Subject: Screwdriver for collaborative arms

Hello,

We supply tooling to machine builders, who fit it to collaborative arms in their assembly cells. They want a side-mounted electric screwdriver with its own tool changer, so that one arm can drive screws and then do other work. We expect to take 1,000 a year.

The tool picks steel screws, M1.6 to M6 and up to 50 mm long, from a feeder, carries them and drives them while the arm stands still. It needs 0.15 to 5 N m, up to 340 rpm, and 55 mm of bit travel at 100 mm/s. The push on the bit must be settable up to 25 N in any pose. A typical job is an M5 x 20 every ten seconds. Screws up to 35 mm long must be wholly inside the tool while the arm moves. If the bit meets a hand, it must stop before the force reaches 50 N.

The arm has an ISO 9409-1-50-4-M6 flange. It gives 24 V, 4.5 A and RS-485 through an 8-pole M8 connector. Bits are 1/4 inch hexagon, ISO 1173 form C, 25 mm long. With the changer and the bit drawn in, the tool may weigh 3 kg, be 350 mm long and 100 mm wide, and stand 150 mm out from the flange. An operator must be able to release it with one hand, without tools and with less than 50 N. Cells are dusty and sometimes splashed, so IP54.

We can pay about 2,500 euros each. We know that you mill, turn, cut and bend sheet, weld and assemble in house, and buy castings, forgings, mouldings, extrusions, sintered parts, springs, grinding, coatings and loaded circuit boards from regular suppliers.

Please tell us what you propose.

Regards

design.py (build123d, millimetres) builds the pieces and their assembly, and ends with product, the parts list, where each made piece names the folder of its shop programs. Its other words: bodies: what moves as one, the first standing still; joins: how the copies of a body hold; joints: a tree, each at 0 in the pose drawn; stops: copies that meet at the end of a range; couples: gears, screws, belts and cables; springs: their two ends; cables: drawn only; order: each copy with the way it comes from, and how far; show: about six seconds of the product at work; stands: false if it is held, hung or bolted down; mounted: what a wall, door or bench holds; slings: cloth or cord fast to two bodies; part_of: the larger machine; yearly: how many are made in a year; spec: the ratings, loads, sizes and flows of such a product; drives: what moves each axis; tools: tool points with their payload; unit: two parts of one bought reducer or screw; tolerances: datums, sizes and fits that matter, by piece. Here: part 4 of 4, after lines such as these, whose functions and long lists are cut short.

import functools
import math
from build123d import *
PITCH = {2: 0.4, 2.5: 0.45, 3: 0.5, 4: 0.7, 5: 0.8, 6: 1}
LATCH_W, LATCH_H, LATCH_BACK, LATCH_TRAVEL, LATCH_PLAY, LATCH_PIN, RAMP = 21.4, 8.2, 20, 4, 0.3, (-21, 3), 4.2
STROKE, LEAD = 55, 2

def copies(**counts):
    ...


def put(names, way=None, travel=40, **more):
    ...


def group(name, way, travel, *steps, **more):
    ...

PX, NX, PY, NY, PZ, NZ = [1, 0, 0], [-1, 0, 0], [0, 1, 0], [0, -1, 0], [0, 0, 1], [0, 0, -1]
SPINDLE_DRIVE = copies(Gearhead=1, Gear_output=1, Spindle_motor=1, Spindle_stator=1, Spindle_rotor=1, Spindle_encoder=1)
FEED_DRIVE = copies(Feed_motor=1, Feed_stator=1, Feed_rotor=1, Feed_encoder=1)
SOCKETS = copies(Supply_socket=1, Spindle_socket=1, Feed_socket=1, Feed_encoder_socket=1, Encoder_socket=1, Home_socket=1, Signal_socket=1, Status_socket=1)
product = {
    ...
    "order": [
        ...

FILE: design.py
        *group("spindle drive", PZ, 90, put(SPINDLE_DRIVE), put("Key-1", PX), put("Flexure-1", NZ), put(copies(Gearhead_screw=4), NZ),
               *[put(f"Strain gauge-{k + 1}", [x, y, 0]) for k, (x, y) in enumerate(((1, 1), (-1, 1), (-1, -1), (1, -1)))]),
        put(copies(Flexure_screw=4), NZ, 80), put(copies(Preload_spring=2), PZ, 150),
        *group("nut bracket", PZ, 150, put("Nut bracket-1"), put(copies(Guide_bush=2), PZ), put("Force magnet-1", PZ)),
        put(["Preload spring-3", "Preload spring-4"], PZ, 150), put(copies(Guide_pin=2), PZ, 150),
        put(["Ball screw-1", "Ball nut-1"], PZ, 220), put(copies(Nut_screw=4), PZ, 130),
        *group("front plate", NZ, 40, put("Front plate-1"), put("End stop-1", PZ)), put(copies(Front_plate_screw=2), NZ),
        put(["Floating bearing inner-1", "Floating bearing outer-1"], NZ), put("Screw circlip-1", NZ),
        *group("rear plate", PZ, 120, put("Rear plate-1"), put("End stop-2", NZ), put("Plate grommet-1", PZ), put(FEED_DRIVE, NZ), put(copies(Feed_motor_screw=2), PZ)),
        put(copies(Rear_plate_screw=2), PZ, 80), *[put([f"Fixed bearing inner-{k}", f"Fixed bearing outer-{k}"], PZ, 80) for k in (1, 2)],
        put("Bearing retainer-1", PZ, 80), put(copies(Retainer_screw=2), PZ, 80), put("Bearing spacer-1", PZ, 80), put("Lock nut-1", PZ, 80),
        # The second pulley goes into the belt with the motor slid in; sliding it back tensions the belt
        *group("motor pulley", PZ, 80, put("Motor pulley-1"), put("Set screw-1", NY)), put("Belt-1", PZ, 80),
        *group("screw pulley", PZ, 80, put("Screw pulley-1"), put("Set screw-2", PX)),
        put("Home sensor-1", PZ, 80), put("Sensor nut-1", PZ, 80), put("Cable guide-1", PZ, 80), put(copies(Guide_screw=2), PZ, 80),
        put("Sensor board-1", NY), put(copies(Sensor_screw=2), NY), put("Light board-1", PX), put(copies(Light_screw=2), PX),
        *group("main board", PY, 40, put("Main board-1"), put([*SOCKETS, "Relay-1"], NY)), put(copies(Board_screw=4), PY),
        put("Supply plug-1", path=[[0, 0, 7], [-60, 0, 0]]), put("Status plug-1", path=[[0, -3, 0], [0, 0, -15], [15, 0, 0], [0, 60, 0]]),
        *[put(name, path=[[0, -way, 0], [0, 0, 70]]) for name, way in (("Feed encoder plug-1", 9), ("Encoder plug-1", 9), ("Home plug-1", 10), ("Signal plug-1", 10), ("Spindle plug-1", 7), ("Feed plug-1", 5))],
        put(copies(Cable_tie=1, Encoder_tie=1, Guide_tie=2), in_place="tied"),
        *group("rear cap", PZ, 90, put("Rear cap-1"), put(copies(Insert=4), NZ, 90), put(copies(Cap_post=4), NZ, 90), put("Cap gasket-1", NZ)),
        put(copies(Cap_screw=4), NZ, 170),
        *group("nose", NZ, 60, put("Nose-1"), put("Nose seal-1", NZ, 60)), put(copies(Nose_screw=4), NZ, 60),
        put("Shell-1", NZ, 240), put("Light window-1", PX),
        put("Band-1", NZ, 80), put("Front cap-1", NZ, 80), put(copies(Front_screw=4), NZ, 80), put("Face plate-1", NZ, 80),
        *group("boss", NX, 40, put("Boss-1"), put(copies(Coupling_dowel=2), NX), put("Breather-1", NX), put("Wire bung-1", PX), put(copies(Screw_seal=4), PX)),
        put("Saddle seal-1", NX), put("Saddle-1", NX), put("Accent ring-1", NX),
        *group("tool side", NX, 40, put("Tool side-1"), put(copies(Latch_spring=2), PX), put("Latch-1", NY), put("Latch pin-1", NX)), put(copies(Coupling_screw=4), NX),
        # The harness lay in the spine's groove while the shell went on; its plug has come out through boss and tool side
        put("Contact gasket-1", NX),
        *group("contacts", NX, 30, put("Contact board-1"), put("Spring pins-1", NX), put("Contact socket-1", PX), put("Contact plug-1", PX)),
        put(copies(Contact_screw=2), NX), put("Contact seal-1", NX),
        *group("bellows", NZ, 140, put("Bellows collar-1"), put("Bellows-1", PZ, 110)),
        *group("bit set", NZ, 100, put("Holder head-1"), put("Carrier ring-1", NZ), put("Holder sleeve-1", PZ), put("Holder core-1", PZ), put("Holder magnet-1", PZ),
               put("Bit-1", NZ), put("Screw carrier-1", NZ), put("Screw fix-1", NZ)),
        *group("lid", NZ, 40, put("Lid-1"), put("End ring-1", NZ)),
        *group("robot side", NX, 40, put("Robot side-1"), put("Arm socket-1", PZ), put("Pad board-1", PX), aside={"Latch-1": [0, LATCH_TRAVEL, 0]}),
        put("Cross rod-1", NZ, 70),
    ],
    "show": [
        {"move": {"feed": STROKE - 5}, "seconds": 1},  # out to the feeder
        {"move": {"feed": STROKE, "spindle": 360}, "seconds": 0.5},  # the last 5 mm slowly, turning to find the socket
        {"move": {"feed": 0}, "seconds": 1},  # the screw travels inside the nose
        {"move": {"feed": STROKE - 13}, "seconds": 1},
        {"move": {"feed": STROKE - 8}, "seconds": 0.5},  # slowly to the hole
        {"move": {"feed": STROKE, "spindle": 360 + 8 / PITCH[5] * 360}, "seconds": 2, "steady": True},  # the feed follows the thread
        {"move": {"feed": 0}, "seconds": 1},
    ],
    "spec": {
        "size": [130, 86, 308], "grams": 2600,
        "volts": 24, "watts": 108, "ip": 54, "mates": [["Robot side-1", "PCD 50"]],
        "work": [{"drive": "feed", "by": "motor", "out": "feed", "travel": STROKE, "newtons": 25, "rated": 90},
                 {"drive": "release", "by": "finger", "out": "release", "travel": LATCH_TRAVEL}],
        "loads": [{"joint": "spindle", "newton_metres": 5}, {"on": "Bit-1", "newtons": 45, "way": PZ}],
    },
}
